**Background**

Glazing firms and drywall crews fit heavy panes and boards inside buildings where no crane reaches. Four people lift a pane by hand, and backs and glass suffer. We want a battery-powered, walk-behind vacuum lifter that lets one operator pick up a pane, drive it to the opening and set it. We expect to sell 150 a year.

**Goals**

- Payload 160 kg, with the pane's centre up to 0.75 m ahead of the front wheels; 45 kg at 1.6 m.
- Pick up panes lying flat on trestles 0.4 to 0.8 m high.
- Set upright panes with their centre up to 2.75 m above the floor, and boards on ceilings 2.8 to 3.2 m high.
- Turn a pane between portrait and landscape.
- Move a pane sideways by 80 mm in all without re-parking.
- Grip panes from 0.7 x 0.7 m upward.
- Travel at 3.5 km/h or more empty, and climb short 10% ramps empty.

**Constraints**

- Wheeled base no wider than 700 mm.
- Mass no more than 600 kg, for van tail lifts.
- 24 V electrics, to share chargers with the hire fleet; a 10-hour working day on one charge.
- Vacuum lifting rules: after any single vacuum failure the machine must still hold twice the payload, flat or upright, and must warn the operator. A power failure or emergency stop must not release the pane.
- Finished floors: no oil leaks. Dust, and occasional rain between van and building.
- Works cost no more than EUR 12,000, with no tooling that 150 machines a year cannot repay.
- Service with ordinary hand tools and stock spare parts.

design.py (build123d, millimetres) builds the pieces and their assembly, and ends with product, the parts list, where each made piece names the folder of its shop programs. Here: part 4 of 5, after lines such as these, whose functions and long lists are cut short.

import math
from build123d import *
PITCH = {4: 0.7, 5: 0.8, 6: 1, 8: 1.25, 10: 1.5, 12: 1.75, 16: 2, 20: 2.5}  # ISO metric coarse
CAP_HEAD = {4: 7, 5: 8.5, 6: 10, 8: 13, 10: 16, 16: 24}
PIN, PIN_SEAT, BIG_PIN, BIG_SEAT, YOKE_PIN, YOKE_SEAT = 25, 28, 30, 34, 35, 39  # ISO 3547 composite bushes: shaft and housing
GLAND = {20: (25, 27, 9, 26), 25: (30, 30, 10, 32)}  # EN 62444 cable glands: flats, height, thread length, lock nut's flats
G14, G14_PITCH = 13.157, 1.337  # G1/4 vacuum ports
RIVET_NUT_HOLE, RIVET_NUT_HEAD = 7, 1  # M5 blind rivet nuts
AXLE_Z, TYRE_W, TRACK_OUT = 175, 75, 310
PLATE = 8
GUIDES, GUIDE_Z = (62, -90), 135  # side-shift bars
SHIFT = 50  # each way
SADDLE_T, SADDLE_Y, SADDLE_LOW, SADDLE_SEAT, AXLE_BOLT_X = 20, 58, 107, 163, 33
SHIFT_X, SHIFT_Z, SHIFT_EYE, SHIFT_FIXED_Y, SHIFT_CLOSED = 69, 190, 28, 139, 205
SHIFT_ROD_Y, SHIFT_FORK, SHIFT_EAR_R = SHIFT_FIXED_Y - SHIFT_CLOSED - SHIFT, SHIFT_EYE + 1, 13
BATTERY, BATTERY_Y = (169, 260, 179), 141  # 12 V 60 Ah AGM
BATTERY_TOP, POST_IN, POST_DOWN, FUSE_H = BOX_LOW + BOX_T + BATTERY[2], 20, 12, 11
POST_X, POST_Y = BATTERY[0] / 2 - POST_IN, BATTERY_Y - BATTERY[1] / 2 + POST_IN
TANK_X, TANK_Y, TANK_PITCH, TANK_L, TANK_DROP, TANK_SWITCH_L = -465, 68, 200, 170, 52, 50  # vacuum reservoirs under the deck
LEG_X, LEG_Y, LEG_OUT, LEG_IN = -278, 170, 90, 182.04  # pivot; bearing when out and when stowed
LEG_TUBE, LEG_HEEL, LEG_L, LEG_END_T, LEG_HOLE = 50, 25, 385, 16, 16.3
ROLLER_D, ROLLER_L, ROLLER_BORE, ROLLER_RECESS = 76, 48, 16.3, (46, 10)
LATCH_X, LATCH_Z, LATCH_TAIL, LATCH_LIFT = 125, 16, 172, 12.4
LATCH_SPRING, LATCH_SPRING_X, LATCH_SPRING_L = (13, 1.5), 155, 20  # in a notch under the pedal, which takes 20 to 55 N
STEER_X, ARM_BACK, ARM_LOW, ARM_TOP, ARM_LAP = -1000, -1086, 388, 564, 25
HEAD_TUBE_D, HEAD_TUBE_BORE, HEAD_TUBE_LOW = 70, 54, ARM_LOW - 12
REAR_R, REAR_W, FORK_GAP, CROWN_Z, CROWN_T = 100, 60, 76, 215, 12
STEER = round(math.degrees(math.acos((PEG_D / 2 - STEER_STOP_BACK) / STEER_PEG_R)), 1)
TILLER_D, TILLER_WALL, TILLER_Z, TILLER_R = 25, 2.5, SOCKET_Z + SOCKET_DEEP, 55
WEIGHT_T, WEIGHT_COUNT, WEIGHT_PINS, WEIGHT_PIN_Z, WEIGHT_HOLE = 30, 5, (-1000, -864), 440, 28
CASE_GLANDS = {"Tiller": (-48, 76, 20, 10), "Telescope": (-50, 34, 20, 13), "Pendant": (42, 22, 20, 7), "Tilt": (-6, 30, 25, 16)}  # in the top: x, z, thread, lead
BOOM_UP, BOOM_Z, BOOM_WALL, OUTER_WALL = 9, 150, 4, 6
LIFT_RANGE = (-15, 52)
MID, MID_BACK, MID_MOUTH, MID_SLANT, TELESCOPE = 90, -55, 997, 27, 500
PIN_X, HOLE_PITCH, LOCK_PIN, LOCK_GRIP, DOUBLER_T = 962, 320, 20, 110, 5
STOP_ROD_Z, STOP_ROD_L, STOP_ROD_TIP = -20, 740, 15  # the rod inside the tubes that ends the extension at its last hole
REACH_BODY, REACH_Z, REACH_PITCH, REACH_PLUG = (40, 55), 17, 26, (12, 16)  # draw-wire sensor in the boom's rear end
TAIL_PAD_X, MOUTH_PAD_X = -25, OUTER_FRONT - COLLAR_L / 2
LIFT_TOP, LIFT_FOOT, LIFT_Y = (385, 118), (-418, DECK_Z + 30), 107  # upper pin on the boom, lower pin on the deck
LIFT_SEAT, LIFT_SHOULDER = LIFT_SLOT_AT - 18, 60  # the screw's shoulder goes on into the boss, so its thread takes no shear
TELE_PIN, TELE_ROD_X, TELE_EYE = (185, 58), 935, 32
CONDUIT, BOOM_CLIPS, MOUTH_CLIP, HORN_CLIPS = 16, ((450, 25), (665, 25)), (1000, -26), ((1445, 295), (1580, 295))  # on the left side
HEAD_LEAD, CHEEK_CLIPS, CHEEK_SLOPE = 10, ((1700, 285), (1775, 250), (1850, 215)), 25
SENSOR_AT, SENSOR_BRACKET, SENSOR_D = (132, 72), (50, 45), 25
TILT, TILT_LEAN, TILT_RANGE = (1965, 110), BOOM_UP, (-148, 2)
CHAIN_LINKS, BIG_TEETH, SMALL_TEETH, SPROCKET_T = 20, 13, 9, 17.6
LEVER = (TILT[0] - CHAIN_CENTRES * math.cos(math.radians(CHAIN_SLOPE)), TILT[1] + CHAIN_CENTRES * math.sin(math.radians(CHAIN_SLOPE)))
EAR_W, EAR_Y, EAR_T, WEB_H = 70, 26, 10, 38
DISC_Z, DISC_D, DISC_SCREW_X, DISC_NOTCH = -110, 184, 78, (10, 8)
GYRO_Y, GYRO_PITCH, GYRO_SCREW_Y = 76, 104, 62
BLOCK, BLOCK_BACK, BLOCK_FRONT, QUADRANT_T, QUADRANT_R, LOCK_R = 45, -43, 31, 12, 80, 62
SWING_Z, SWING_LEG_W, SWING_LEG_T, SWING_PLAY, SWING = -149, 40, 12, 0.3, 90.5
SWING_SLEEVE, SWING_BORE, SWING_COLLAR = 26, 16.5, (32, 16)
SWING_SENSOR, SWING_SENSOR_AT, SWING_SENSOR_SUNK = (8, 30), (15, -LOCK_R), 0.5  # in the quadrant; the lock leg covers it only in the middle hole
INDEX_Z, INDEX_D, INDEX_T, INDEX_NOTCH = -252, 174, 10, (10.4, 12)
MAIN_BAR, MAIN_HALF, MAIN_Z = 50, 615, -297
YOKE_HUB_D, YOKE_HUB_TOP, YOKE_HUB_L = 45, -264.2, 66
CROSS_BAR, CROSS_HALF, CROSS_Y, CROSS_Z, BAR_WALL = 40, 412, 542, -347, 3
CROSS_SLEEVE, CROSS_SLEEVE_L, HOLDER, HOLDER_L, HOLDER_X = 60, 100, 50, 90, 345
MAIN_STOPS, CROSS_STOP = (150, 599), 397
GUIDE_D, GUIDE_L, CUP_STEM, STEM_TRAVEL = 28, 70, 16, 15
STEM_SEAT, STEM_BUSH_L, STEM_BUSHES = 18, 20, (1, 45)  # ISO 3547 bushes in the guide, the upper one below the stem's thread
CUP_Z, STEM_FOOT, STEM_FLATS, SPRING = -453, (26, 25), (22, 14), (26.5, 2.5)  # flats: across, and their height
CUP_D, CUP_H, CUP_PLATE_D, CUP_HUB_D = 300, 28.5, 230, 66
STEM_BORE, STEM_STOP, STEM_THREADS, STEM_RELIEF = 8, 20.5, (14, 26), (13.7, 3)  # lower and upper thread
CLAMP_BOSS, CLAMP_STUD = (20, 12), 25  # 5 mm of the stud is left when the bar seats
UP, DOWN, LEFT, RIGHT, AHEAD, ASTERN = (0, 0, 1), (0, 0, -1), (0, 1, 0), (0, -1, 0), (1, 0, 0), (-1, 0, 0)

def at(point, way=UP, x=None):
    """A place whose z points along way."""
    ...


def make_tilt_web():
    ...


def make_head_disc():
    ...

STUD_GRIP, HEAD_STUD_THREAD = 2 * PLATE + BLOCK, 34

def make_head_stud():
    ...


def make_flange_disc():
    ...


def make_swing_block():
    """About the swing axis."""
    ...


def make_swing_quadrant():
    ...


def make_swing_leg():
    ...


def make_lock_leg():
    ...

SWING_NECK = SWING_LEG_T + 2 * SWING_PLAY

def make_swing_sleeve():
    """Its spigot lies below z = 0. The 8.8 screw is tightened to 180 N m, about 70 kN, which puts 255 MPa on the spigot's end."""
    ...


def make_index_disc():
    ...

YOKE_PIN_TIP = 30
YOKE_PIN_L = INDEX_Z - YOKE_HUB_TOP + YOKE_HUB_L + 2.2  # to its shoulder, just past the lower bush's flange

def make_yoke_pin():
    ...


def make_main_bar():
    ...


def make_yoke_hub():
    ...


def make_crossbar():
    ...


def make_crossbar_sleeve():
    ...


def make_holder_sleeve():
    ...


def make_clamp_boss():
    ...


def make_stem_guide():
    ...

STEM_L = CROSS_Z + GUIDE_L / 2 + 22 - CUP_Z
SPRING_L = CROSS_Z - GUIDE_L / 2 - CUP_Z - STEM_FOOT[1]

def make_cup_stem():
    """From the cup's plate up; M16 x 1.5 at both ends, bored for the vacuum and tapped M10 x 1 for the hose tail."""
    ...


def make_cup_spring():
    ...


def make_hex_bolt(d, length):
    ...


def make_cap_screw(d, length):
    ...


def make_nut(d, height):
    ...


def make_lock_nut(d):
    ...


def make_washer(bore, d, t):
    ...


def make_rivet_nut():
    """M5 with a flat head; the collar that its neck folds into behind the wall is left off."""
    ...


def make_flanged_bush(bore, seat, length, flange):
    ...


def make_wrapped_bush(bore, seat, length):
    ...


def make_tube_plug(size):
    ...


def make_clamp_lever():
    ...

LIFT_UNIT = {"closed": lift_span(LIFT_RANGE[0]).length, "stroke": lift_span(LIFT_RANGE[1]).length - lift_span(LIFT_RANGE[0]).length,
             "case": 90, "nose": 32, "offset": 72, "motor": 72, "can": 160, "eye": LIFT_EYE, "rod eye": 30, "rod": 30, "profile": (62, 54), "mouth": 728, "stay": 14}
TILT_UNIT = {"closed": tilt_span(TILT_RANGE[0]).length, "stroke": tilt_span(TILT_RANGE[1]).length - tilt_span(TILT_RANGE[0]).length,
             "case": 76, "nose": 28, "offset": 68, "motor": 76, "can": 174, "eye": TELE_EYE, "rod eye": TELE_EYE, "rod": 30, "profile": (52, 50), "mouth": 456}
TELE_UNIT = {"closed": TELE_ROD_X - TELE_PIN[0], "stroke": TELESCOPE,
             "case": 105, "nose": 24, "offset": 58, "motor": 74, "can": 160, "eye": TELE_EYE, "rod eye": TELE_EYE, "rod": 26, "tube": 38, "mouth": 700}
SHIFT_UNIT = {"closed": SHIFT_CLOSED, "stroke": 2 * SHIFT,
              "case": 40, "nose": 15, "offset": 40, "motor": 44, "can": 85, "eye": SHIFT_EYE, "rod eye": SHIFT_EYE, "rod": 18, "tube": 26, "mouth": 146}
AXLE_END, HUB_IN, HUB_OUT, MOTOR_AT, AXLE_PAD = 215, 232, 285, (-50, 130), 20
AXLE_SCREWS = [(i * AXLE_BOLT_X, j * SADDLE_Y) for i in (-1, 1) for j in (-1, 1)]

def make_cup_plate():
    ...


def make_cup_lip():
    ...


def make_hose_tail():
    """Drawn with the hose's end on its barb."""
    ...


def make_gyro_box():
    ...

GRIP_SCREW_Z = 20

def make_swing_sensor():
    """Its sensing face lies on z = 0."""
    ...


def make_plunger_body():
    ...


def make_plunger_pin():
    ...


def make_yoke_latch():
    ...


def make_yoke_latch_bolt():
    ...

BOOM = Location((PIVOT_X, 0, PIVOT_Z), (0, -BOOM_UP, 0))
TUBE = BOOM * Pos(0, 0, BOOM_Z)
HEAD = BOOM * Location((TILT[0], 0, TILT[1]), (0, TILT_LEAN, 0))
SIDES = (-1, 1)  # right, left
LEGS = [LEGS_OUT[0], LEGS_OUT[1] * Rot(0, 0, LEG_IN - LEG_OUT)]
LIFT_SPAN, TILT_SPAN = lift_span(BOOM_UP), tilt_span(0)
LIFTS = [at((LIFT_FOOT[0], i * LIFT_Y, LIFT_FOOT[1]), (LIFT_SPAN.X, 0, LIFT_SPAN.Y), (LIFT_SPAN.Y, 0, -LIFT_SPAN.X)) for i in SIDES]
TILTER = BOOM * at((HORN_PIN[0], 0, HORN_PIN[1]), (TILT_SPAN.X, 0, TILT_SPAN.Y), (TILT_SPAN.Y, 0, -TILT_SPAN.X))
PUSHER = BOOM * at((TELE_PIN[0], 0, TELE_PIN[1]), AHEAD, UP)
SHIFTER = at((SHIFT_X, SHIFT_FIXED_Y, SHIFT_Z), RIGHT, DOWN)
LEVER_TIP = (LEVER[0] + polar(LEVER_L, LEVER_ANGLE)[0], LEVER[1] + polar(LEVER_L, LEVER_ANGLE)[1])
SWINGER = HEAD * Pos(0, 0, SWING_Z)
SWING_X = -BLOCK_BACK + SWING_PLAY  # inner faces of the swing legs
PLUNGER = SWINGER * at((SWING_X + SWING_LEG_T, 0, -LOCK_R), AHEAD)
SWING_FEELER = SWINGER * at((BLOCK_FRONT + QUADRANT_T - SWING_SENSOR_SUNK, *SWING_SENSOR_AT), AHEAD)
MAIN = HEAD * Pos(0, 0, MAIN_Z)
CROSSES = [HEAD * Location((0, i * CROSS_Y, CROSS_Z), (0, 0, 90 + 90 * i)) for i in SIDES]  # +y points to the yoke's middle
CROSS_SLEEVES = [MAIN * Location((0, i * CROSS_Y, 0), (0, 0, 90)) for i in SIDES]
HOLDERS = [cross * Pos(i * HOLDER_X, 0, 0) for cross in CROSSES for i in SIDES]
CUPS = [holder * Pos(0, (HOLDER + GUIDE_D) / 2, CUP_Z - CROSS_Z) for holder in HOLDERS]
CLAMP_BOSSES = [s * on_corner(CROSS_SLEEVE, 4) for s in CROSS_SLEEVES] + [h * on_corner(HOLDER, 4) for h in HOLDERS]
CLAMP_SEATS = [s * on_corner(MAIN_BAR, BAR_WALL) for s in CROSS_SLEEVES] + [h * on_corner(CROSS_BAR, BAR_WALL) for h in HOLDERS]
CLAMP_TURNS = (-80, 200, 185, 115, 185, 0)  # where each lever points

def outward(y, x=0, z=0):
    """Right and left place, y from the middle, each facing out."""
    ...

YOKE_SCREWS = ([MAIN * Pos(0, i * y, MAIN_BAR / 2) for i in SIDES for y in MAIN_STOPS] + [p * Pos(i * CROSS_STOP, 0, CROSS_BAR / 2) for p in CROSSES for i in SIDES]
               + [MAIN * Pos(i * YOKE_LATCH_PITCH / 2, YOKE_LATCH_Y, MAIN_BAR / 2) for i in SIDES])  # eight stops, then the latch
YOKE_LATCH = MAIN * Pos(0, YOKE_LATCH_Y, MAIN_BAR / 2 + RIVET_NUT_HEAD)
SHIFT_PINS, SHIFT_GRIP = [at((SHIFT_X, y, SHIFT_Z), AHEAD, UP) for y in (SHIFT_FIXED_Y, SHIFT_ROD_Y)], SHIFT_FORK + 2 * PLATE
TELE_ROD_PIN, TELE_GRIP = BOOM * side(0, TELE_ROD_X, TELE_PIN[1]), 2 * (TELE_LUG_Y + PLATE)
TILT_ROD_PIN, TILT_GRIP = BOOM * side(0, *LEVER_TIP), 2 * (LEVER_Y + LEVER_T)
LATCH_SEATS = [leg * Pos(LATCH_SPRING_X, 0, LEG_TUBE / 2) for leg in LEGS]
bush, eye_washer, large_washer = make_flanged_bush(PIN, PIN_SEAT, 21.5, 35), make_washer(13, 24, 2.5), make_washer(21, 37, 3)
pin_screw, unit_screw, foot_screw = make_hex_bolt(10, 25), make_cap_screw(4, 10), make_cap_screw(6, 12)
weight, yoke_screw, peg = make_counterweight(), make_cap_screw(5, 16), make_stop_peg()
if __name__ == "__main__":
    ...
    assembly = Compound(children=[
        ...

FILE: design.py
        *[HEAD * at((i * (EAR_W / 2 - PLATE), 0, DISC_Z + WEB_H / 2), (i, 0, 0)) * make_tilt_web() for i in SIDES],  # Tilt web
        HEAD * Pos(0, 0, DISC_Z - PLATE) * make_head_disc(),  # Head disc-1
        HEAD * Pos(0, 0, DISC_Z) * make_head_stud(),  # Head stud-1
        HEAD * Pos(0, GYRO_SCREW_Y, DISC_Z) * make_gyro_box(),  # Inclinometer-1
        *[HEAD * Pos(i * GYRO_PITCH / 2, GYRO_SCREW_Y, DISC_Z + 3.5) * unit_screw for i in SIDES],  # Unit screw
        HEAD * Pos(0, 0, DISC_Z - 2 * PLATE) * make_flange_disc(),  # Flange disc-1
        *[HEAD * at((i * DISC_SCREW_X, 0, DISC_Z - 2 * PLATE), DOWN) * make_hex_bolt(8, 16) for i in SIDES],  # Disc screw
        SWINGER * make_swing_block(),  # Swing block-1
        SWINGER * at((BLOCK_FRONT, 0, 0), AHEAD) * make_swing_quadrant(),  # Swing quadrant-1
        SWING_FEELER * make_swing_sensor(),  # Swing sensor-1
        SWINGER * at((BLOCK_FRONT, *SWING_SENSOR_AT), ASTERN) * make_nut(SWING_SENSOR[0], 4),  # Swing sensor nut-1
        HEAD * at((0, 0, DISC_Z - STUD_GRIP), DOWN) * large_washer,  # Large washer-3
        HEAD * at((0, 0, DISC_Z - STUD_GRIP - 3), DOWN) * make_lock_nut(20),  # Large nut-2
        *[SWINGER * at((i * -BLOCK_BACK, 0, 0), (i, 0, 0)) * make_swing_sleeve() for i in SIDES],  # Swing sleeve
        *[SWINGER * at((i * (SWING_NECK + SWING_COLLAR[1] - BLOCK_BACK), 0, 0), (i, 0, 0)) * make_cap_screw(16, 60) for i in SIDES],  # Swing screw
        SWINGER * at((-SWING_X - SWING_LEG_T, 0, 0), AHEAD) * make_swing_leg(),  # Swing leg-1
        SWINGER * at((SWING_X, 0, 0), AHEAD) * make_lock_leg(),  # Lock leg-1
        PLUNGER * make_plunger_body(),  # Plunger body-1
        PLUNGER * make_plunger_pin(),  # Plunger pin-1
        HEAD * Pos(0, 0, INDEX_Z - INDEX_T) * make_index_disc(),  # Index disc-1
        HEAD * Pos(0, 0, INDEX_Z) * make_yoke_pin(),  # Yoke pin-1
        HEAD * at((0, 0, INDEX_Z - YOKE_PIN_L), DOWN) * make_washer(21, 60, 4),  # Yoke washer-1
        HEAD * at((0, 0, INDEX_Z - YOKE_PIN_L - 4), DOWN) * make_lock_nut(20),  # Large nut-3
        # yoke
        MAIN * make_main_bar(),  # Main bar-1
        HEAD * at((0, 0, YOKE_HUB_TOP), DOWN) * make_yoke_hub(),  # Yoke hub-1
        *[HEAD * at((0, 0, z), way) * make_flanged_bush(YOKE_PIN, YOKE_SEAT, 26, 47) for z, way in ((YOKE_HUB_TOP, UP), (YOKE_HUB_TOP - YOKE_HUB_L, DOWN))],  # Yoke bush
        YOKE_LATCH * make_yoke_latch(),  # Yoke latch-1
        YOKE_LATCH * make_yoke_latch_bolt(),  # Yoke latch bolt-1
        *[p * make_rivet_nut() for p in YOKE_SCREWS],  # Rivet nut
        *[p * Pos(0, 0, RIVET_NUT_HEAD) * yoke_screw for p in YOKE_SCREWS[:-2]],  # Stop screw
        *[p * Pos(0, 0, RIVET_NUT_HEAD + 3) * yoke_screw for p in YOKE_SCREWS[-2:]],  # Yoke latch screw
        *[MAIN * p * make_tube_plug(MAIN_BAR) for p in outward(MAIN_HALF)],  # Main bar plug
        *[p * make_crossbar() for p in CROSSES],  # Crossbar
        *[p * make_crossbar_sleeve() for p in CROSS_SLEEVES],  # Crossbar sleeve
        *[p * at((i * CROSS_HALF, 0, 0), (i, 0, 0)) * make_tube_plug(CROSS_BAR) for p in CROSSES for i in SIDES],  # Crossbar plug
        *[p * make_holder_sleeve() for p in HOLDERS],  # Holder sleeve
        *[p * make_clamp_boss() for p in CLAMP_BOSSES],  # Clamp boss
        *[p * Location((0, 0, CLAMP_STUD), (0, 0, turn)) * make_clamp_lever() for p, turn in zip(CLAMP_SEATS, CLAMP_TURNS)],  # Clamp lever
        *[p * Pos(0, 0, STEM_FOOT[1] + SPRING_L) * make_stem_guide() for p in CUPS],  # Stem guide
        *[p * Pos(0, 0, STEM_FOOT[1] + SPRING_L + z) * make_wrapped_bush(CUP_STEM, STEM_SEAT, STEM_BUSH_L) for p in CUPS for z in STEM_BUSHES],  # Stem bush
        *[p * make_cup_stem() for p in CUPS],  # Cup stem
        *[p * Pos(0, 0, STEM_FOOT[1]) * make_cup_spring() for p in CUPS],  # Cup spring
        *[p * Pos(0, 0, STEM_FOOT[1] + SPRING_L + GUIDE_L) * make_lock_nut(16) for p in CUPS],  # Stem nut
        *[p * Pos(0, 0, STEM_L) * make_hose_tail() for p in CUPS],  # Hose tail
        *[p * make_cup_plate() for p in CUPS],  # Suction cup plate
        *[p * make_cup_lip() for p in CUPS],  # Suction cup
    ])


    # ==== The product
    S355, S235, DC01, SHAFT, ACETAL = "structural steel S355", "mild steel S235", "steel DC01", "hardened shaft steel", "acetal (POM)"
    YELLOW, ZINC, GREY, RED = "#f2b000 paint", "zinc steel", "#c4c8cc paint", "#a8141e paint"

    def made(material, finish, *names):
        return {name: {"folder": name.lower().replace(" ", "_"), "material": material, "finish": finish} for name in names}

    def bought(what, finish=None, material=None, grams=None, *threads):
        entry = {"bought": what, "finish": finish, "material": material, "grams": grams, "threads": list(threads)}
        return {key: value for key, value in entry.items() if value}

    def thread(male, d, z0, z1, pitch=None):
        return {"male": male, "d": d, "pitch": pitch or PITCH[d], "from": [0, 0, z0], "to": [0, 0, z1]}

    def pin_bolt(d, length, grams):
        return bought(f"DIN 931 hexagon bolt M{d} x {length}, 10.9", ZINC, "steel", grams, thread(True, d, -length, 2 * d + (6 if length <= 125 else 12) - length))

    def shoulder_screw(d, length, screw, tip, grams):
        return bought(f"fitted shoulder bolt ISO 7379, shoulder {d} by {length} long, thread M{screw} x {tip}, grade 12.9, with thread lock", "blackened steel", "steel",
                      grams, thread(True, screw, 0, -tip))

    def actuator(name, what, tube_finish, *grams):
        looks = (("motor", "black paint", "aluminium"), ("tube", tube_finish, "aluminium"), ("cap", "black plastic", "PA6"), ("rod", "chrome", "stainless steel"))
        return {f"{name} actuator {part}": bought(what, finish, material, g) for (part, finish, material), g in zip(looks, grams)}

    TRANSAXLE = "transaxle with differential, 24 V 700 W DC motor 3.3 N m at 2000 rpm, ratio 32:1, spring brake 4 N m with hand release, axle load 900 kg"
    FRONT_WHEEL, CUP = "solid rubber drive wheel 350 x 75, bore 25 keyed, 450 kg", f"flat vacuum suction cup {CUP_D} mm, NBR on an aluminium plate, M16 x 1.5, 3400 N at 60 kPa"
    PLUNGER_NAME, LATCH_NAME, THRUST = "index plunger M16x1.5, pin 10, steel knob", "spring bolt latch 10 mm, travel 12", "single-direction axial ball bearing, type 51110"
    pieces = {
        **made(S355, YELLOW, "Chassis side", "Cross plate", "Front plate", "Tail plate", "Deck", "Foot plate", "Leg bearer", "Leg lug", "Stop peg", "Lift lug", "Riser",
               "Shift lug", "Mast", "Mast cap", "Mast boss", "Arm side", "Arm top", "Arm floor", "Arm back", "Head tube", "Steering boss", "Tie eye", "Weight pin",
               "Leg", "Leg end", "Latch ear", "Leg latch", "Latch pedal", "Steering stem", "Steering stop", "Fork crown", "Fork blade", "Tiller socket", "Tiller",
               "Belly arm", "Belly plate",
               "Outer boom", "Boom collar", "Collar strap", "Pivot plate", "Outrigger", "Outrigger gusset", "Telescope boss", "Lift boss", "Lifting eye", "Port block",
               "Vacuum pipe",
               "Clamp base", "Sensor bracket", "End frame", "Middle boom", "Mouth doubler", "Left doubler", "Telescope lug", "Rod anchor",
               "Inner boom", "Inner tail", "Cheek", "Left cheek", "Horn boss", "Jack block", "Guide sleeve", "Saddle", "Shift arm"),
        **made(S235, YELLOW, "Carrier plate"),
        **made(DC01, YELLOW, "Battery box", "Battery box front", "Battery box back", "Battery lid", "Drive cover", "Cover side", "End cover"),
        **made(DC01, GREY, "Control box", "Control box top", "Control box floor", "Control lid"),
        **made(S235, GREY, "Lid strip"),
        **made(S235, RED, "Counterweight"),
        **made(S355, ZINC, "Battery clamp", "Pin washer", "Tilt cap", "Head hub", "Tilt lever", "Lever boss", "Tilt ear", "Tilt web", "Head disc", "Head stud", "Flange disc",
               "Swing block", "Swing quadrant", "Swing leg", "Lock leg", "Index disc", "Yoke pin", "Main bar", "Yoke hub", "Crossbar",
               "Crossbar sleeve", "Holder sleeve", "Clamp boss", "Stem guide"),
        **made(SHAFT, "chrome", "Guide bar", "Boom pin", "Lever pin", "Tilt pin"),
        **made(ACETAL, "white plastic", "Leg roller", "Tail pad"),
        "Mouth pad": {"folder": "tail_pad", "material": ACETAL, "finish": "white plastic"},
        **made("foam", "black rubber", "Lid gasket"),  # closed-cell EPDM
        **made("stainless steel 420", "stainless steel", "Cup stem"),  # bar bought quenched and tempered, 1.4021 +QT800: an upright pane hangs on the stems
        **made("alloy steel 42CrMo4", ZINC, "Swing sleeve"),
        **made("stainless steel 304", "stainless steel", "Cup spring", "Latch spring", "Pad shim"),
        **made("FR4", "green", "Control board"),
        # drives
        **actuator("Lift", "linear actuator 24 V 10 A, 10000 N, 9 mm/s, stroke 420, self-locking, end switches and Hall encoder, IP66", "aluminium", 3400, 2000, 100, 2500),
        **actuator("Telescope", "linear actuator 24 V 10 A, 7000 N, 10 mm/s, stroke 500, self-locking, end switches and Hall encoder, IP66", "black paint", 3200, 900, 40, 1500),
        **actuator("Tilt", "linear actuator 24 V 10 A, 12000 N, 7 mm/s, stroke 350, self-locking, end switches and Hall encoder, IP66", "aluminium", 3400, 1100, 80, 1600),
        **actuator("Shift", "linear actuator 24 V 3 A, 2500 N, 8 mm/s, stroke 100, self-locking, end switches and Hall encoder, IP66", "aluminium", 750, 120, 15, 250),
        "Transaxle": bought(TRANSAXLE, "grey paint", "aluminium", 19000,
                            *[{"male": False, "d": 10, "pitch": PITCH[10], "from": [x, y, SADDLE_SEAT - AXLE_Z], "to": [x, y, SADDLE_SEAT - AXLE_Z + AXLE_PAD]}
                              for x, y in AXLE_SCREWS]),
        "Half shaft": bought(TRANSAXLE, "steel", "steel", 1600, thread(True, 16, HUB_OUT - 1, HUB_OUT + 24)),
        "Front rim": bought(FRONT_WHEEL, RED, "steel", 3600),
        "Front tyre": bought(FRONT_WHEEL, "#2c2d30 rubber", "rubber", 4900),
        "Rear wheel": bought("solid rubber wheel 200 x 60, bore 20, sealed ball bearings, 400 kg", "black rubber", "steel", 3100),
        "Chain": bought("extra-heavy roller chain ANSI 100H, 145 kN, 39 kN allowable, 20 pitches with a press-fit connecting link", "blackened steel", "steel", 3100),

        "Large sprocket": bought("weld-on plate sprocket ANSI 100, 13 teeth, bore 45", ZINC, "mild steel", 1555),
        "Small sprocket": bought("weld-on plate sprocket ANSI 100, 9 teeth, bore 45", ZINC, "mild steel", 635),
        # bearings
        "Bush": bought("flanged composite bush 25 x 28 x 21.5, flange 35", "tin-plated steel", "steel with bronze and PTFE lining", 24),
        "Large bush": bought("flanged composite bush 30 x 34 x 26, flange 42", "tin-plated steel", "steel with bronze and PTFE lining", 48),
        "Yoke bush": bought("flanged composite bush 35 x 39 x 26, flange 47", "tin-plated steel", "steel with bronze and PTFE lining", 55),
        "Steering bush": bought("wrapped composite bush 50 x 55 x 40", "tin-plated steel", "steel with bronze and PTFE lining", 125),
        "Guide bush": bought("wrapped composite bush 25 x 28 x 25", "tin-plated steel", "steel with bronze and PTFE lining", 23),
        "Stem bush": bought("wrapped composite bush 16 x 18 x 20", "tin-plated steel", "steel with bronze and PTFE lining", 8),
        "Guide wiper": bought("rod wiper 25 x 32 x 5/7, NBR over a steel ring", "black rubber", "rubber NBR", 5),
        "Thrust race": bought(THRUST, "steel", "bearing steel 100Cr6", 102),
        "Thrust washer": bought(THRUST, "steel", "bearing steel 100Cr6", 58),
        # electrics
        "Battery": bought("AGM lead battery 12 V 60 Ah", "dark grey plastic", "ABS", 19500,
                          *[{"male": False, "d": 6, "pitch": PITCH[6], "from": [x, BATTERY_Y - POST_Y, BATTERY[2] - POST_DOWN],
                             "to": [x, BATTERY_Y - POST_Y, BATTERY[2] - POST_DOWN - 12]}
                            for x in (-POST_X, POST_X)]),
        "Battery fuse": bought("terminal fuse 100 A 58 V with its cable lug and insulating sleeve", "red plastic", "PA6", 25),
        "Traction controller": bought("traction motor controller 24 V 70 A, 90 A peak, with brake output, and forward, reverse, speed limit and emergency reverse inputs",
                                      "black plastic", "aluminium", 450),
        "Actuator driver": bought("programmable five-channel actuator driver 24 V, 15 A a channel, synchronising on Hall signals, "
                                  "with its own logic supply, an enable input, five sensor inputs and a limit relay", "aluminium", "aluminium", 420),
        "Main contactor": bought("main contactor 24 V 100 A", "black plastic", "PA6", 360),
        "Main fuse": bought("fuse holder with 80 A main fuse and 15 A control fuse", "black plastic", "PA6", 60),
        "Charger": bought("battery charger 24 V 8 A, class II, IP65, fused on both sides, with a capped mains inlet", "#9db7d0 paint", "aluminium", 1700),
        "Battery isolator": bought("battery isolator switch 24 V 100 A", "red plastic", "PA6", 120),
        "Emergency stop button": bought("emergency stop mushroom switch for a 22.3 hole, latching, two opening contacts, 24 V", "red plastic", "PA6", 55,
                                thread(True, 22, 0, -45, 1.5)),
        "Belly stop button": bought("belly mushroom button 22 mm, 42 mm head, spring return, 1 NC + 1 NO, 24 V", "red plastic", "PA6", 45, thread(True, 22, 0, -30, 1.5)),
        "Key switch": bought("key switch 22 mm, two contacts, 24 V", "#7a1620 plastic", "PA6", 60, thread(True, 22, 0, -40, 1.5)),
        "Warning lamp": bought("signal lamp 22 mm with buzzer, 24 V 0.5 W, sounds from 6 V up", "yellow plastic", "PA6", 25, thread(True, 22, 0, -40, 1.5)),
        "Ring nut": bought("panel ring nut M22 x 1.5", "grey plastic", "PA6", 3, thread(False, 22, 0, 6, 1.5)),
        "Charge meter": bought("battery charge meter 24 V, snap-in", "black plastic", "ABS", 35),
        "Direction switch": bought("sealed changeover toggle switch 24 V, M12 x 0.75", "black plastic", "PA6", 18, thread(True, 12, 0, -10, 0.75)),
        "Twist grip": bought("twist grip throttle with horn button, 5 V Hall, for a 25 mm bar", "black plastic", "PA6", 380,
                             {"male": False, "d": 6, "pitch": PITCH[6], "from": [31, 0, GRIP_SCREW_Z], "to": [TILLER_D / 2, 0, GRIP_SCREW_Z]}),
        "Pendant": bought("pendant control 24 V, 9 two-pole buttons on two resistor ladders and an enable line, a third pole on one, release selector, stop button, "
                          "3 m spiral lead of 8 cores, with 60 N holding magnet", "dark grey plastic", "ABS", 380),
        "Boom sensor": bought("inclination sensor 24 V, M25 x 1.5 barrel", "stainless steel", "stainless steel", 220, thread(True, SENSOR_D, 84, -57, 1.5)),
        "Sensor nut": bought("thin sensor nut M25 x 1.5, nickel-plated", "chrome", "brass", 10, thread(False, SENSOR_D, 0, 4, 1.5)),
        "Reach sensor": bought("draw-wire sensor 24 V, 1250 mm, with an M12 plug", "aluminium", "aluminium", 200,
                               *[{"male": False, "d": 4, "pitch": PITCH[4], "from": [i * REACH_PITCH / 2, 0, 0], "to": [i * REACH_PITCH / 2, 0, 10]} for i in SIDES]),
        "Load pin": bought("load-measuring pin 12 x 65, 15 kN, 24 V, with keeper plate, M12 at its tip", "stainless steel", "stainless steel", 140, thread(True, 12, -65, -45)),
        "Inclinometer": bought("gyroscope inclinometer 24 V, IP67, with a socket for one switch input", "light grey plastic", "ABS", 220),
        "Swing sensor": bought("inductive proximity sensor 24 V, M8 x 1 barrel, flush, 2 mm, normally open, IP67, lead with plug", "stainless steel", "stainless steel", 12,
                               thread(True, SWING_SENSOR[0], 0, -SWING_SENSOR[1], 1)),
        "Grommet": bought("rubber grommet for a 25 mm hole, 25 x 19, 2 mm panel", "black rubber", "rubber", 3),
        "Deck grommet": bought("rubber grommet for a 32 mm hole, 32 x 26, 8 mm panel", "black rubber", "rubber", 7),
        "Tiller grommet": bought("rubber grommet for a 16 mm hole, 16 x 10, 2 mm panel", "black rubber", "rubber", 1),
        **{f"{name} gland": bought(f"cable gland M{d} x 1.5, for a {lead} mm lead, nylon, IP68", "light grey plastic", "PA6", d - 7, thread(True, d, 0, -GLAND[d][2], 1.5))
           for name, (_, _, d, lead) in CASE_GLANDS.items()},
        **{name: bought(f"gland locknut M{d} x 1.5, nylon", "light grey plastic", "PA6", 2, thread(False, d, 0, 6, 1.5))
           for name, d in (("Gland nut", 20), ("Large gland nut", 25))},
        **{name: bought(f"rubber-lined conduit clip {d} mm, DIN 3016, for an M5 screw", "blackened steel", "steel", d / 2)
           for name, d in (("Conduit clip", CONDUIT), ("Lead clip", HEAD_LEAD))},
        "Tiller tie": bought("cable tie 4.8 x 200, nylon, 220 N", "black plastic", "PA66", 1) | {"flexible": True},
        "Mast tie": bought("cable tie 4.8 x 550, nylon, 220 N", "black plastic", "PA66", 3.5) | {"flexible": True},
        "Board spacer": bought("round spacer M4 x 8, bore 4.3, outside 8, nylon", "white plastic", "PA6", 0.4),
        # vacuum
        "Vacuum pump": bought("diaphragm vacuum pump 24 V 2 A, 30 l/min, on rubber feet", "black paint", "aluminium", 1900),
        "Vacuum reservoir": bought("vacuum reservoir 1 l, G1/4 ports", "aluminium", "aluminium", 450,
                                   {"male": False, "d": G14, "pitch": G14_PITCH, "from": [0, TANK_L / 2, TANK_DROP], "to": [0, TANK_L / 2 - 12, TANK_DROP]}),
        "Vacuum switch": bought("vacuum switch G1/4, 24 V, closes at 65 kPa and opens at 72 kPa of vacuum, with rubber boot", "black plastic", "brass", 70,
                                thread(True, G14, 0, -9, G14_PITCH)),
        "Line filter": bought("in-line vacuum filter 40 um with water trap, G1/4, open both ways", "#2a3f9c plastic", "PA6", 40),
        "Vacuum filter": bought("in-line vacuum filter with check valve", "#2a3f9c plastic", "PA6", 70),
        "Release valve": bought("solenoid valve 3/2, G1/4, 24 V 5 W, holds the vacuum at rest", "aluminium", "aluminium", 210),
        "Vacuum gauge": bought("vacuum gauge with a switch contact, closed beyond 60 kPa of vacuum, G1/4, 24 V", "stainless steel", "stainless steel", 160),
        "Quick coupling": bought("quick coupling G1/4 with hose plug", "chrome", "brass", 95, thread(True, G14, 0, -9, G14_PITCH)),
        "Angle coupling": bought("quick coupling G1/4 with 45 degree swivel hose plug", "chrome", "brass", 140, thread(True, G14, 0, -9, G14_PITCH)),
        "Hose tee": bought("hose tee for 8 mm bore, nickel-plated, with three worm-drive hose clips 8-16 mm", "chrome", "brass", 45),
        "Hose tail": bought("hose barb fitting M10x1, nickel-plated, with a worm-drive hose clip 8-16 mm", "chrome", "brass", 26, thread(True, 10, 0, -8, 1)),
        "Suction cup plate": bought(CUP, "aluminium", "aluminium", 950, thread(False, 16, 0, -14, 1.5)),
        "Suction cup": bought(CUP, "#8fa0ac rubber", "rubber NBR", 540),
        # clamps and latches
        "Clamp lever": bought("adjustable clamping lever M10 x 25, lever 92 mm", "black paint", "zinc", 170, thread(True, 10, 0, -CLAMP_STUD)),
        "Plunger body": bought(PLUNGER_NAME, ZINC, "steel", 30, thread(True, 16, 0, -SWING_LEG_T, 1.5)),
        "Plunger pin": bought(PLUNGER_NAME, ZINC, "steel", 100),
        "Yoke latch": bought(LATCH_NAME, ZINC, "steel", 45),
        "Yoke latch bolt": bought(LATCH_NAME, ZINC, "steel", 50),
        "Lock pin": bought("ball lock pin 20 x 110, button head", "stainless steel", "stainless steel", 385),
        "Pipe clamp": bought("pipe clamp half DIN 3015, 38 mm", "#0f6b58 plastic", "PP", 30),
        "Set collar": bought("set collar DIN 705 A25", ZINC, "steel", 100, {"male": False, "d": 8, "pitch": PITCH[8], "from": [0, 20.5, 8], "to": [0, PIN / 2, 8]}),
        "Main bar plug": bought("tube end plug for tube 50 x 50 x 3", "black plastic", "polyethylene", 14),
        "Crossbar plug": bought("tube end plug for tube 40 x 40 x 3", "black plastic", "polyethylene", 9),
        "Thumb screw": bought("thumb screw M6 x 12, plastic knob", "black plastic", "steel", 8, thread(True, 6, 0, -12)),
        # fasteners
        "Horn bolt": pin_bolt(12, 120, 120), "Telescope bolt": pin_bolt(12, 150, 147),  # pivot bolts bear on their plain shanks
        "Rear axle bolt": pin_bolt(20, 150, 436), "Tiller bolt": pin_bolt(8, 50, 25), "Leg bolt": pin_bolt(16, 110, 207), "Latch bolt": pin_bolt(8, 40, 21),
        "Lift eye screw": shoulder_screw(12, LIFT_SHOULDER, 10, 16, 76), "Roller screw": shoulder_screw(16, 40, 12, 18, 114),
        **{f"{name} eye pin": bought(f"hinge pin 12 x {grip} with two circlip grooves, hardened and ground", ZINC, "alloy steel 42CrMo4", grip)
           for name, grip in (("Shift", SHIFT_GRIP), ("Telescope", round(TELE_GRIP)), ("Tilt", TILT_GRIP))},
        "Circlip": bought("shaft circlip DIN 471 12 x 1, groove 11.5 x 1.1", "blackened steel", "spring steel", 0.5) | {"flexible": True},
        "Rod nut": bought("flange lock nut DIN 6926 M10, nylon insert", ZINC, "steel", 16, thread(False, 10, 0, 10.4)),
        "Rivet nut": bought("blind rivet nut M5, flat head, sheet 0.5-3, steel", ZINC, "steel", 2, thread(False, 5, -6.5, -12)),
        "Wheel washer": bought("large washer M16, 56 x 3", ZINC, "steel", 53),
        "Yoke washer": bought("large washer ISO7093 M20, 60 x 4", ZINC, "steel", 78),
        # pin, disc, axle, swing, stop and collar screws go in with medium thread lock; threads that carry vacuum, with thread sealant
        **{name: bought(what, ZINC) for name, what in {"Swing screw": "ISO4762 M16x60", "Stop screw": "ISO4762 M5x16", "Yoke latch screw": "ISO4762 M5x16"}.items()},
        **{name: bought(what) for name, what in {
            "Pin screw": "ISO4017 M10x25", "Jack screw": "ISO4017 M10x60", "Disc screw": "ISO4017 M8x16", "Axle screw": "ISO4762 M10x75",
            "Battery rod": "ROD M6x200", "Battery nut": "ISO7040 M6", "Clamp screw": "ISO4762 M6x60", "Foot screw": "ISO4762 M6x12",
            "Unit screw": "ISO4762 M4x10", "Filter screw": "ISO4762 M4x10", "Swing sensor nut": "ISO4035 M8x1",
            "Board screw": "ISO4762 M4x16", "Collar screw": "ISO4026 M8x8", "Eye nut": "ISO7040 M12", "Wheel nut": "ISO10511 M16",
            "Large nut": "ISO7040 M20", "Tiller nut": "ISO7040 M8", "Jack nut": "ISO4032 M10", "Stem nut": "ISO10511 M16x1.5", "Large washer": "ISO7089 M20",
            "Eye washer": "ISO7089 M12", "Latch nut": "ISO7040 M8", "Terminal screw": "ISO4762 M6x20",
            "Keeper screw": "ISO4762 M6x12", "Cover screw": "ISO4762 M4x10", "Wire screw": "ISO4762 M4x10", "Clip screw": "ISO4762 M5x6", "Seat screw": "ISO4762 M5x6",
            "Stop rod": f"ROD M10x{STOP_ROD_L}", "Leg washer": "ISO7089 M16", "Leg nut": "ISO10511 M16", "Grip screw": "ISO4026 M6x16", "Clinch nut": "CLINCH M6"}.items()},
    }
    pieces["Head stud"]["threads"] = [thread(True, 20, HEAD_STUD_THREAD - STUD_GRIP - 29, -STUD_GRIP - 29)]
    pieces["Swing quadrant"]["threads"] = [{"male": False, "d": SWING_SENSOR[0], "pitch": 1, "from": [*SWING_SENSOR_AT, 0], "to": [*SWING_SENSOR_AT, QUADRANT_T]}]
    pieces["Yoke pin"]["threads"] = [thread(True, 20, -YOKE_PIN_L, -YOKE_PIN_L - YOKE_PIN_TIP)]
    pieces["Cup stem"]["threads"] = [thread(True, CUP_STEM, 0, -STEM_THREADS[0], 1.5), thread(True, CUP_STEM, STEM_L - STEM_THREADS[1], STEM_L, 1.5),
                            thread(False, 10, STEM_L, STEM_L - 10, 1)]

    def n(name, *numbers):
        """Copies of one piece."""
        return [f"{name}-{k}" for k in numbers or (1,)]

    def run(name, first, last):
        return n(name, *range(first, last + 1))

    def the(*names, k=1):
        """The same copy of several pieces."""
        return [f"{name}-{k}" for name in names]

    def point(place, *xyz):
        return [round(c, 3) for c in (place * Pos(*xyz)).position]

    def way(place, direction):
        return [round(c, 6) for c in (place * Pos(*direction)).position - place.position]

    def case_of(name, k=1):
        return the(*[f"{name} actuator {part}" for part in ("motor", "tube", "cap")], k=k)

    def whole(name, k=1):
        return case_of(name, k) + n(f"{name} actuator rod", k)

    HANDS, CHEEKS = {1: "right", 2: "left"}, {1: "Cheek-1", 2: "Left cheek-1"}
    CORNERS = {1: "right rear", 2: "right front", 3: "left front", 4: "left rear"}
    bodies = {
        "chassis": ["Deck-1"],
        "carriage": ([c for name in ("Guide sleeve", "Saddle", "Shift arm") for c in run(name, 1, 2)] + run("Guide bush", 1, 4) + run("Guide wiper", 1, 4)
                     + run("Axle screw", 1, 4) + ["Transaxle-1", "Shift eye pin-2"] + n("Circlip", 3, 4)),
        "shift actuator": case_of("Shift"),
        "shift rod": ["Shift actuator rod-1"],
        "tiller": the("Thrust washer", "Steering stem", "Steering stop", "Fork crown", "Rear axle bolt", "Large nut", "Tiller socket", "Tiller", "Tiller bolt", "Tiller nut",
                      "Belly arm", "Belly plate", "Tiller grommet", "Belly stop button", "Direction switch", "Twist grip", "Grip screw") + run("Fork blade", 1, 2)
                      + run("Large washer", 1, 2) + run("Tiller tie", 1, 3),
        "rear wheel": ["Rear wheel-1"],
        "boom": (the("Outer boom", "Boom collar", "Collar strap", "Lifting eye", "Clamp base", "Sensor bracket", "Boom sensor", "Boom pin", "Telescope bolt") + case_of("Telescope")
                 + [c for name in ("Pivot plate", "Outrigger", "Outrigger gusset", "Telescope boss", "Lift boss", "Vacuum pipe", "Pipe clamp",
                                   "Clamp screw") for c in run(name, 1, 2)]
                 + [c for name in ("Angle coupling", "Quick coupling", "Conduit clip", "Clip screw") for c in run(name, 1, 2)]
                 + the("End frame", "End cover", "Reach sensor", "Sensor nut") + run("Cover screw", 1, 4) + run("Port block", 1, 4) + run("Mouth pad", 1, 5) + run("Pad shim", 1, 5)
                 + n("Pin washer", 5, 6) + n("Pin screw", 5, 6) + n("Lift eye screw", 1, 2) + n("Eye washer", 1, 2) + n("Eye nut", 3)),
        "telescope rod": ["Telescope actuator rod-1"],
        "middle boom": (the("Middle boom", "Mouth doubler", "Left doubler", "Rod anchor", "Stop rod", "Telescope eye pin") + run("Telescope lug", 1, 2) + run("Tail pad", 1, 5)
                        + run("Pad shim", 6, 10) + run("Rod nut", 1, 3) + n("Circlip", 5, 6) + the("Conduit clip", "Clip screw", k=3)),
        "lock pin": ["Lock pin-1"],
        "inner boom": (the("Inner boom", "Inner tail", "Wire screw", "Cheek", "Left cheek", "Chain", "Horn bolt", "Lever pin", "Tilt pin") + n("Eye washer", 3, 4)
                       + n("Pin washer", 7, 8) + run("Pin screw", 7, 10) + n("Eye nut", 4) + n("Conduit clip", 4, 5) + run("Lead clip", 1, 3) + run("Clip screw", 4, 8)
                       + [c for name in ("Horn boss", "Jack block", "Jack screw", "Jack nut", "Tilt cap", "Hose tee") for c in run(name, 1, 2)]),
        "lever": the("Head hub", "Large sprocket", "Tilt eye pin") + n("Bush", 3, 4) + run("Tilt lever", 1, 2) + run("Lever boss", 1, 2) + n("Circlip", 7, 8),
        "tilt actuator": case_of("Tilt"),
        "tilt rod": ["Tilt actuator rod-1"],
        "head": (the("Small sprocket", "Head disc", "Head stud", "Inclinometer", "Flange disc", "Swing block", "Swing quadrant") + ["Head hub-2", "Large washer-3", "Large nut-2"]
                 + the("Swing sensor", "Swing sensor nut")
                 + n("Bush", 5, 6) + n("Unit screw", 29, 30) + [c for name in ("Tilt ear", "Tilt web", "Disc screw", "Swing sleeve", "Swing screw") for c in run(name, 1, 2)]),
        "swivel": the("Swing leg", "Lock leg", "Plunger body", "Index disc", "Yoke pin", "Yoke washer") + ["Large nut-3"],
        "plunger": ["Plunger pin-1"],
        "yoke": the("Main bar", "Yoke hub", "Yoke latch") + run("Yoke bush", 1, 2) + run("Yoke latch screw", 1, 2) + run("Stop screw", 1, 4)
        + n("Rivet nut", 1, 2, 3, 4, 9, 10) + run("Main bar plug", 1, 2),
        "yoke latch": ["Yoke latch bolt-1"],
    }
    for k, hand in HANDS.items():
        bodies |= {
            f"{hand} wheel": the("Half shaft", "Front rim", "Front tyre", "Wheel washer", "Wheel nut", k=k),
            f"{hand} leg": the("Leg", "Leg end", "Roller screw", "Latch bolt", "Latch nut", "Seat screw", "Latch spring", k=k) + n("Latch ear", 2 * k - 1, 2 * k),
            f"{hand} latch": the("Leg latch", "Latch pedal", k=k),
            f"{hand} roller": n("Leg roller", k),
            f"{hand} lift actuator": case_of("Lift", k),
            f"{hand} lift rod": n("Lift actuator rod", k),
            f"{hand} crossbar": the("Crossbar", "Crossbar sleeve", "Clamp boss", k=k) + n("Crossbar plug", 2 * k - 1, 2 * k)
            + n("Stop screw", 2 * k + 3, 2 * k + 4) + n("Rivet nut", 2 * k + 3, 2 * k + 4),
            f"{hand} crossbar clamp": n("Clamp lever", k),
        }
    for k, place in CORNERS.items():
        bodies |= {
            f"{place} holder": the("Holder sleeve", "Stem guide", "Cup spring", k=k) + n("Clamp boss", k + 2) + n("Stem bush", 2 * k - 1, 2 * k),
            f"{place} holder clamp": n("Clamp lever", k + 2),
            f"{place} cup": the("Cup stem", "Stem nut", "Hose tail", "Suction cup plate", "Suction cup", k=k),
        }

    # ---- Joins: MIG fillet welds; bushes, clinch nuts and plugs are pressed in after coating
    def join(kind, base, *others):
        return [[copy, base, kind] for copies in others for copy in copies]

    joins = [
        *join("weld", "Deck-1", run("Lift lug", 1, 4), run("Riser", 1, 2)),
        *join("weld", "Mast-1", run("Tail plate", 1, 2), run("Arm side", 1, 2), the("Deck", "Foot plate", "Mast cap", "Mast boss", "Carrier plate", "Arm top")),
        *join("weld", "Leg bearer-1", run("Stop peg", 1, 2)),
        *join("weld", "Chassis side-2", run("Shift lug", 1, 2)),
        *join("weld", "Arm floor-1", ["Head tube-1", "Stop peg-3"]),
        *join("weld", "Arm top-1", the("Head tube", "Steering boss", "Tie eye")),
        *join("weld", "Battery box-1", the("Battery box front", "Battery box back"), run("Riser", 1, 2)),
        *[seam for wall in the("Battery box front", "Battery box back") for seam in join("weld", wall, run("Riser", 1, 2))],
        *join("weld", "Drive cover-1", run("Cover side", 1, 2)),
        *join("weld", "Control box-1", the("Control box top", "Control box floor"), run("Lid strip", 1, 2)),
        *join("weld", "Saddle-1", run("Shift arm", 1, 2)),
        *join("weld", "Steering stem-1", the("Steering stop", "Fork crown")),
        *join("weld", "Fork crown-1", run("Fork blade", 1, 2)),
        *join("weld", "Belly arm-1", the("Tiller", "Belly plate")),
        *join("weld", "Tiller-1", ["Tiller socket-1"]),
        *join("weld", "Outer boom-1", the("Boom collar", "Collar strap", "End frame", "Lifting eye", "Clamp base"), run("Pivot plate", 1, 2), run("Lift boss", 1, 2),
              run("Port block", 1, 4)),
        *join("weld", "Pivot plate-1", ["Sensor bracket-1"]),
        *join("weld", "Middle boom-1", the("Mouth doubler", "Left doubler", "Rod anchor"), run("Telescope lug", 1, 2)),
        *join("weld", "Inner boom-1", the("Cheek", "Left cheek", "Inner tail")),
        # Each sprocket is welded first, on the bare hub, with a 5 mm fillet a side. Levers and ears are then welded from outside only, in their bevels.
        # At the drive's cut-off the fillets see 98 MPa, and the groove welds 69 MPa on a throat of 5.
        *join("weld", "Head hub-1", ["Large sprocket-1"], run("Tilt lever", 1, 2)),
        *join("weld", "Head hub-2", ["Small sprocket-1"], run("Tilt ear", 1, 2)),
        *join("weld", "Head disc-1", run("Tilt ear", 1, 2), run("Tilt web", 1, 2), ["Head stud-1"]),
        *join("weld", "Swing block-1", the("Flange disc", "Swing quadrant")),
        *join("weld", "Index disc-1", the("Swing leg", "Lock leg", "Yoke pin")),
        *join("weld", "Main bar-1", ["Yoke hub-1"]),
        *join("press", "Mast boss-1", n("Bush", 1, 2)),
        *join("press", "Head tube-1", ["Steering bush-1"]),
        *join("press", "Steering boss-1", ["Large bush-1"]),
        *join("press", "Yoke hub-1", run("Yoke bush", 1, 2)),
        *join("crimp", "Main bar-1", n("Rivet nut", 1, 2, 3, 4, 9, 10)),  # here and in the crossbars they are upset behind the wall
        *join("press", "Battery box-1", ["Clinch nut-1"]),
        *join("press", "Battery box back-1", ["Clinch nut-2"]),
        *join("press", "Battery box front-1", run("Clinch nut", 3, 5)),
        *join("press", "Main bar-1", run("Main bar plug", 1, 2)),
        *[[battery, "Battery box-1", "rests"] for battery in run("Battery", 1, 2)],  # and the clamp between them holds both down
        *join("snap", "Control box-1", ["Charge meter-1"]),
        *[clip for k, pin in enumerate(run("Shift eye pin", 1, 2) + the("Telescope eye pin", "Tilt eye pin"), 1) for clip in join("snap", pin, n("Circlip", 2 * k - 1, 2 * k))],
        *join("tie", "Tiller-1", run("Tiller tie", 1, 3)),
        *join("tie", "Mast-1", ["Mast tie-1"]),
        *join("magnet", "Mast-1", ["Pendant-1"]),  # parked here; the operator takes it off to work the boom
    ]
    for k in HANDS:
        joins += [
            *join("weld", f"Chassis side-{k}", the("Cross plate", "Front plate", "Deck", "Foot plate", "Leg bearer"), the("Tail plate", "Leg lug", k=k)),
            *join("weld", f"Arm side-{k}", the("Arm top", "Arm floor", "Arm back"), n("Weight pin", k, k + 2)),
            *join("weld", f"Saddle-{k}", run("Guide sleeve", 1, 2)),
            *join("weld", f"Leg-{k}", n("Leg end", k), n("Latch ear", 2 * k - 1, 2 * k)),
            *join("weld", f"Leg latch-{k}", n("Latch pedal", k)),
            *join("weld", f"Pivot plate-{k}", the("Outrigger", "Outrigger gusset", "Telescope boss", k=k)),
            *join("weld", f"Outrigger-{k}", n("Outrigger gusset", k)),
            *join("weld", f"Vacuum pipe-{k}", n("Port block", k, k + 2)),
            *join("weld", CHEEKS[k], the("Horn boss", "Jack block", k=k)),
            *join("weld", f"Tilt lever-{k}", n("Lever boss", k)),
            *join("weld", f"Crossbar sleeve-{k}", the("Crossbar", "Clamp boss", k=k)),
            *[[weight, pin, "rests"] for weight in run("Counterweight", (k - 1) * WEIGHT_COUNT + 1, k * WEIGHT_COUNT) for pin in n("Weight pin", k, k + 2)],
            *join("press", f"Guide sleeve-{k}", n("Guide bush", 2 * k - 1, 2 * k), n("Guide wiper", 2 * k - 1, 2 * k)),
            *join("press", f"Head hub-{k}", n("Bush", 2 * k + 1, 2 * k + 2)),
            *join("crimp", f"Crossbar-{k}", n("Rivet nut", 2 * k + 3, 2 * k + 4)),
            *join("press", f"Crossbar-{k}", n("Crossbar plug", 2 * k - 1, 2 * k)),
        ]
    for k in CORNERS:
        joins += join("weld", f"Holder sleeve-{k}", n("Stem guide", k), n("Clamp boss", k + 2))
        joins += join("press", f"Stem guide-{k}", n("Stem bush", 2 * k - 1, 2 * k))
        joins += join("glue", f"Suction cup plate-{k}", n("Suction cup", k))  # sold bonded to its plate

    # ---- Joints
    FLOOR = Location()

    def hinge(name, on, moves, place, xyz, axis, travel=None, **more):
        return {"name": name, "type": "hinge", "on": on, "moves": moves, "at": point(place, *xyz), "axis": way(place, axis), **({"range": travel} if travel else {}), **more}

    def slide(*args, **more):
        return hinge(*args, **more) | {"type": "slide"}

    def stop(joint, where, *between):
        return {"joint": joint, "at": where, "between": list(between)}

    def clamped_slide(name, on, place, xyz, axis, travel, lever, bar):
        """A sleeve that slides once its lever is undone, so far that it hangs down."""
        undo = (270 - CLAMP_TURNS[lever - 1]) % 360
        return [slide(name, on, name, place, xyz, axis, travel, after={f"{name} clamp": undo}, holds_by=[f"Clamp lever-{lever}", bar]),
                hinge(f"{name} clamp", name, f"{name} clamp", CLAMP_BOSSES[lever - 1], ORIGIN, UP, [0, 360 * math.ceil(CLAMP_STUD / PITCH[10])], type="screw",
                      pitch=PITCH[10], comes_out=True)]

    def stroke(unit, span):
        return [unit["closed"] - span.length, unit["closed"] + unit["stroke"] - span.length]

    ORIGIN, LEG_SWING, PIN_OUT, PLUNGER_PULL, LATCH_PULL = (0, 0, 0), LEG_IN - LEG_OUT, LOCK_GRIP + 25, 11, INDEX_NOTCH[1]
    STOP_HEAD = CAP_HEAD[5] / 2
    CROSS_TRAVEL = [MAIN_STOPS[0] + STOP_HEAD + CROSS_SLEEVE_L / 2 - CROSS_Y, MAIN_STOPS[1] - STOP_HEAD - CROSS_SLEEVE_L / 2 - CROSS_Y]
    HOLDER_TRAVEL = [(CROSS_SLEEVE + HOLDER_L) / 2 - HOLDER_X, CROSS_STOP - STOP_HEAD - HOLDER_L / 2 - HOLDER_X]
    joints = [
        slide("side shift", "chassis", "carriage", FLOOR, (GUIDES[0], 0, GUIDE_Z), LEFT, [-SHIFT, SHIFT]),
        hinge("shift actuator", "chassis", "shift actuator", SHIFTER, ORIGIN, LEFT, [-1, 1]),
        slide("shift rod", "shift actuator", "shift rod", SHIFTER, (0, 0, SHIFT_UNIT["mouth"]), UP, [-SHIFT, SHIFT]),
        hinge("steer", "chassis", "tiller", FLOOR, (STEER_X, 0, HEAD_TUBE_LOW), UP, [-STEER, STEER]),
        hinge("rear wheel", "tiller", "rear wheel", FLOOR, (STEER_X, 0, REAR_R), LEFT),
        hinge("lift", "chassis", "boom", BOOM, ORIGIN, RIGHT, [limit - BOOM_UP for limit in LIFT_RANGE]),
        slide("telescope", "boom", "middle boom", TUBE, (MOUTH_PAD_X, 0, 0), AHEAD, [0, TELESCOPE]),
        slide("telescope rod", "boom", "telescope rod", PUSHER, (0, 0, TELE_UNIT["mouth"]), UP, [0, TELESCOPE]),
        slide("lock pin", "middle boom", "lock pin", TUBE, (PIN_X, 0, 0), RIGHT, [0, PIN_OUT], loose=True),  # its balls lock it until its button is pressed
        slide("extension", "middle boom", "inner boom", TUBE, (PIN_X, 0, 0), AHEAD, [-2 * HOLE_PITCH, 0], after={"lock pin": PIN_OUT},
              holds_by=["Lock pin-1", "Inner boom-1"]),  # greased, and set without a load, the boom tipped the way it is to go; it is pinned at three holes only
        hinge("tilt", "inner boom", "head", HEAD, ORIGIN, LEFT, list(TILT_RANGE)),
        hinge("tilt lever", "inner boom", "lever", BOOM, (LEVER[0], 0, LEVER[1]), LEFT, [limit * SMALL_TEETH / BIG_TEETH for limit in TILT_RANGE]),
        hinge("tilt actuator", "inner boom", "tilt actuator", TILTER, ORIGIN, LEFT, [-12, 12]),
        slide("tilt rod", "tilt actuator", "tilt rod", TILTER, (0, 0, TILT_UNIT["mouth"]), UP, stroke(TILT_UNIT, TILT_SPAN)),
        slide("plunger", "swivel", "plunger", PLUNGER, ORIGIN, UP, [0, PLUNGER_PULL], holds_by=["Plunger pin-1", "Plunger body-1"]),
        hinge("side swing", "head", "swivel", SWINGER, ORIGIN, AHEAD, [-SWING, SWING], after={"plunger": PLUNGER_PULL}, holds_by=["Plunger pin-1", "Swing quadrant-1"]),
        slide("yoke latch", "yoke", "yoke latch", YOKE_LATCH, (0, 0, 8), RIGHT, [0, LATCH_PULL], holds_by=["Yoke latch bolt-1", "Yoke latch-1"]),
        hinge("yoke turn", "swivel", "yoke", MAIN, ORIGIN, UP, after={"yoke latch": LATCH_PULL}, holds_by=["Yoke latch bolt-1", "Index disc-1"]),
    ]
    stops = [
        stop("steer", -STEER, "Steering stop-1", "Stop peg-3"), stop("steer", STEER, "Steering stop-1", "Stop peg-3"),
        stop("side shift", -SHIFT, "Guide sleeve-1", "Chassis side-1"), stop("side shift", SHIFT, "Guide sleeve-1", "Chassis side-2"),
        *[stop("side swing", i * SWING, "Yoke pin-1", "Flange disc-1") for i in SIDES],
        stop("extension", -2 * HOLE_PITCH, "Cheek-1", "Middle boom-1"), stop("extension", 0, "Inner tail-1", "Rod nut-3"),
        stop("yoke latch", LATCH_PULL, "Yoke latch bolt-1", "Yoke latch-1"), stop("plunger", PLUNGER_PULL, "Plunger pin-1", "Plunger body-1"),
    ]
    loops = [
        {"between": ["shift rod", "carriage"], "at": [SHIFT_X, SHIFT_ROD_Y, SHIFT_Z], "axis": list(AHEAD)},
        {"between": ["telescope rod", "middle boom"], "at": point(BOOM, TELE_ROD_X, 0, TELE_PIN[1]), "axis": list(LEFT)},
        {"between": ["tilt rod", "lever"], "at": point(BOOM, LEVER_TIP[0], 0, LEVER_TIP[1]), "axis": list(LEFT)},
    ]
    for (k, hand), i, leg, lift, cross in zip(HANDS.items(), SIDES, LEGS, LIFTS, CROSSES):
        joints += [
            hinge(f"{hand} wheel", "carriage", f"{hand} wheel", FLOOR, (0, i * AXLE_END, AXLE_Z), LEFT),
            hinge(f"{hand} latch", f"{hand} leg", f"{hand} latch", leg, (LATCH_X, 0, LEG_TUBE / 2 + LATCH_Z), LEFT, [0, LATCH_LIFT]),
            hinge(f"{hand} leg", "chassis", f"{hand} leg", leg, ORIGIN, DOWN, [0, LEG_SWING], after={f"{hand} latch": LATCH_LIFT}, holds_by=[f"Leg latch-{k}", f"Leg lug-{k}"]),
            hinge(f"{hand} roller", f"{hand} leg", f"{hand} roller", leg, (LEG_L + LEG_END_T + ROLLER_L / 2, 0, 0), AHEAD),
            hinge(f"{hand} lift actuator", "chassis", f"{hand} lift actuator", lift, ORIGIN, LEFT, [-15, 5]),
            slide(f"{hand} lift rod", f"{hand} lift actuator", f"{hand} lift rod", lift, (0, 0, LIFT_UNIT["mouth"]), UP, stroke(LIFT_UNIT, LIFT_SPAN)),
            *clamped_slide(f"{hand} crossbar", "yoke", MAIN, (0, i * CROSS_Y, 0), (0, i, 0), CROSS_TRAVEL, k, "Main bar-1"),
        ]
        loops.append({"between": [f"{hand} lift rod", "boom"], "at": point(BOOM, LIFT_TOP[0], i * LIFT_Y, LIFT_TOP[1]), "axis": list(LEFT)})
        out, stowed = (0, LEG_SWING) if i < 0 else (LEG_SWING, 0)
        stops += [stop(f"{hand} leg", out, f"Leg-{k}", f"Stop peg-{k}"), stop(f"{hand} leg", stowed, f"Leg-{k}", f"Chassis side-{k}"),
                  *[stop(f"{hand} latch", limit, f"Leg latch-{k}", f"Leg-{k}") for limit in (0, LATCH_LIFT)],
                  *[stop(f"{hand} crossbar", limit, f"Crossbar sleeve-{k}", f"Stop screw-{2 * k - 1 + j}") for j, limit in enumerate(CROSS_TRAVEL)]]
    for (k, place), holder, cup in zip(CORNERS.items(), HOLDERS, CUPS):
        bar = (k + 1) // 2
        joints += [
            *clamped_slide(f"{place} holder", f"{HANDS[bar]} crossbar", holder, ORIGIN, (SIDES[1 - k % 2], 0, 0), HOLDER_TRAVEL, k + 2, f"Crossbar-{bar}"),
            slide(f"{place} cup", f"{place} holder", f"{place} cup", cup, (0, 0, STEM_FOOT[1] + SPRING_L), UP, [0, STEM_TRAVEL]) | {"type": "turn-slide"},
        ]
        stops += [stop(f"{place} holder", HOLDER_TRAVEL[0], f"Holder sleeve-{k}", f"Crossbar sleeve-{bar}"),
                  stop(f"{place} holder", HOLDER_TRAVEL[1], f"Holder sleeve-{k}", f"Stop screw-{k + 4}"),
                  stop(f"{place} cup.slide", 0, f"Stem nut-{k}", f"Stem guide-{k}"), stop(f"{place} cup.slide", STEM_TRAVEL, f"Cup stem-{k}", f"Stem guide-{k}")]
    springs = [{"copy": f"Cup spring-{k}", "from": [f"{place} cup", point(cup, 0, 0, STEM_FOOT[1])], "to": [f"{place} holder", point(cup, 0, 0, STEM_FOOT[1] + SPRING_L)]}
               for (k, place), cup in zip(CORNERS.items(), CUPS)]

    springs += [{"copy": f"Latch spring-{k}", "from": [f"{hand} leg", point(seat, *ORIGIN)], "to": [f"{hand} latch", point(seat, 0, 0, LATCH_SPRING_L)]}
                for (k, hand), seat in zip(HANDS.items(), LATCH_SEATS)]

    # ---- Drives. Lift and tilt are rated where the load hangs farthest out; the lift's peak is where the driver cuts off, a fifth above that.
    # The tilt is cut off at 10 kN, below its actuator's rating, to spare the chain.
    # The actuators have no brake: their self-locking screws hold the load
    # One motor turns both wheels through the differential: 3.3 N m x 32 x 0.9, half to each
    drives = [
        {"joint": "lift", "by": ["Lift actuator motor-1", "Lift actuator rod-1"], "rated": 7800, "peak": 9300, "speed": 1.3, "brake": True},
        {"joint": "telescope", "by": ["Telescope actuator motor-1", "Telescope actuator rod-1"], "rated": 7000, "peak": 8400, "speed": 10, "brake": True},
        {"joint": "tilt lever", "by": ["Tilt actuator motor-1", "Tilt actuator rod-1"], "rated": 2200, "peak": 2200, "speed": 1.8, "brake": True},  # 1,520 N m at the head
        {"joint": "side shift", "by": ["Shift actuator motor-1", "Shift actuator rod-1"], "rated": 2500, "peak": 3000, "speed": 8, "brake": True},
        *[{"joint": f"{hand} wheel", "by": ["Transaxle-1", f"Half shaft-{k}"], "rated": 48, "peak": 110, "speed": 375, "brake": True} for k, hand in HANDS.items()],
    ]
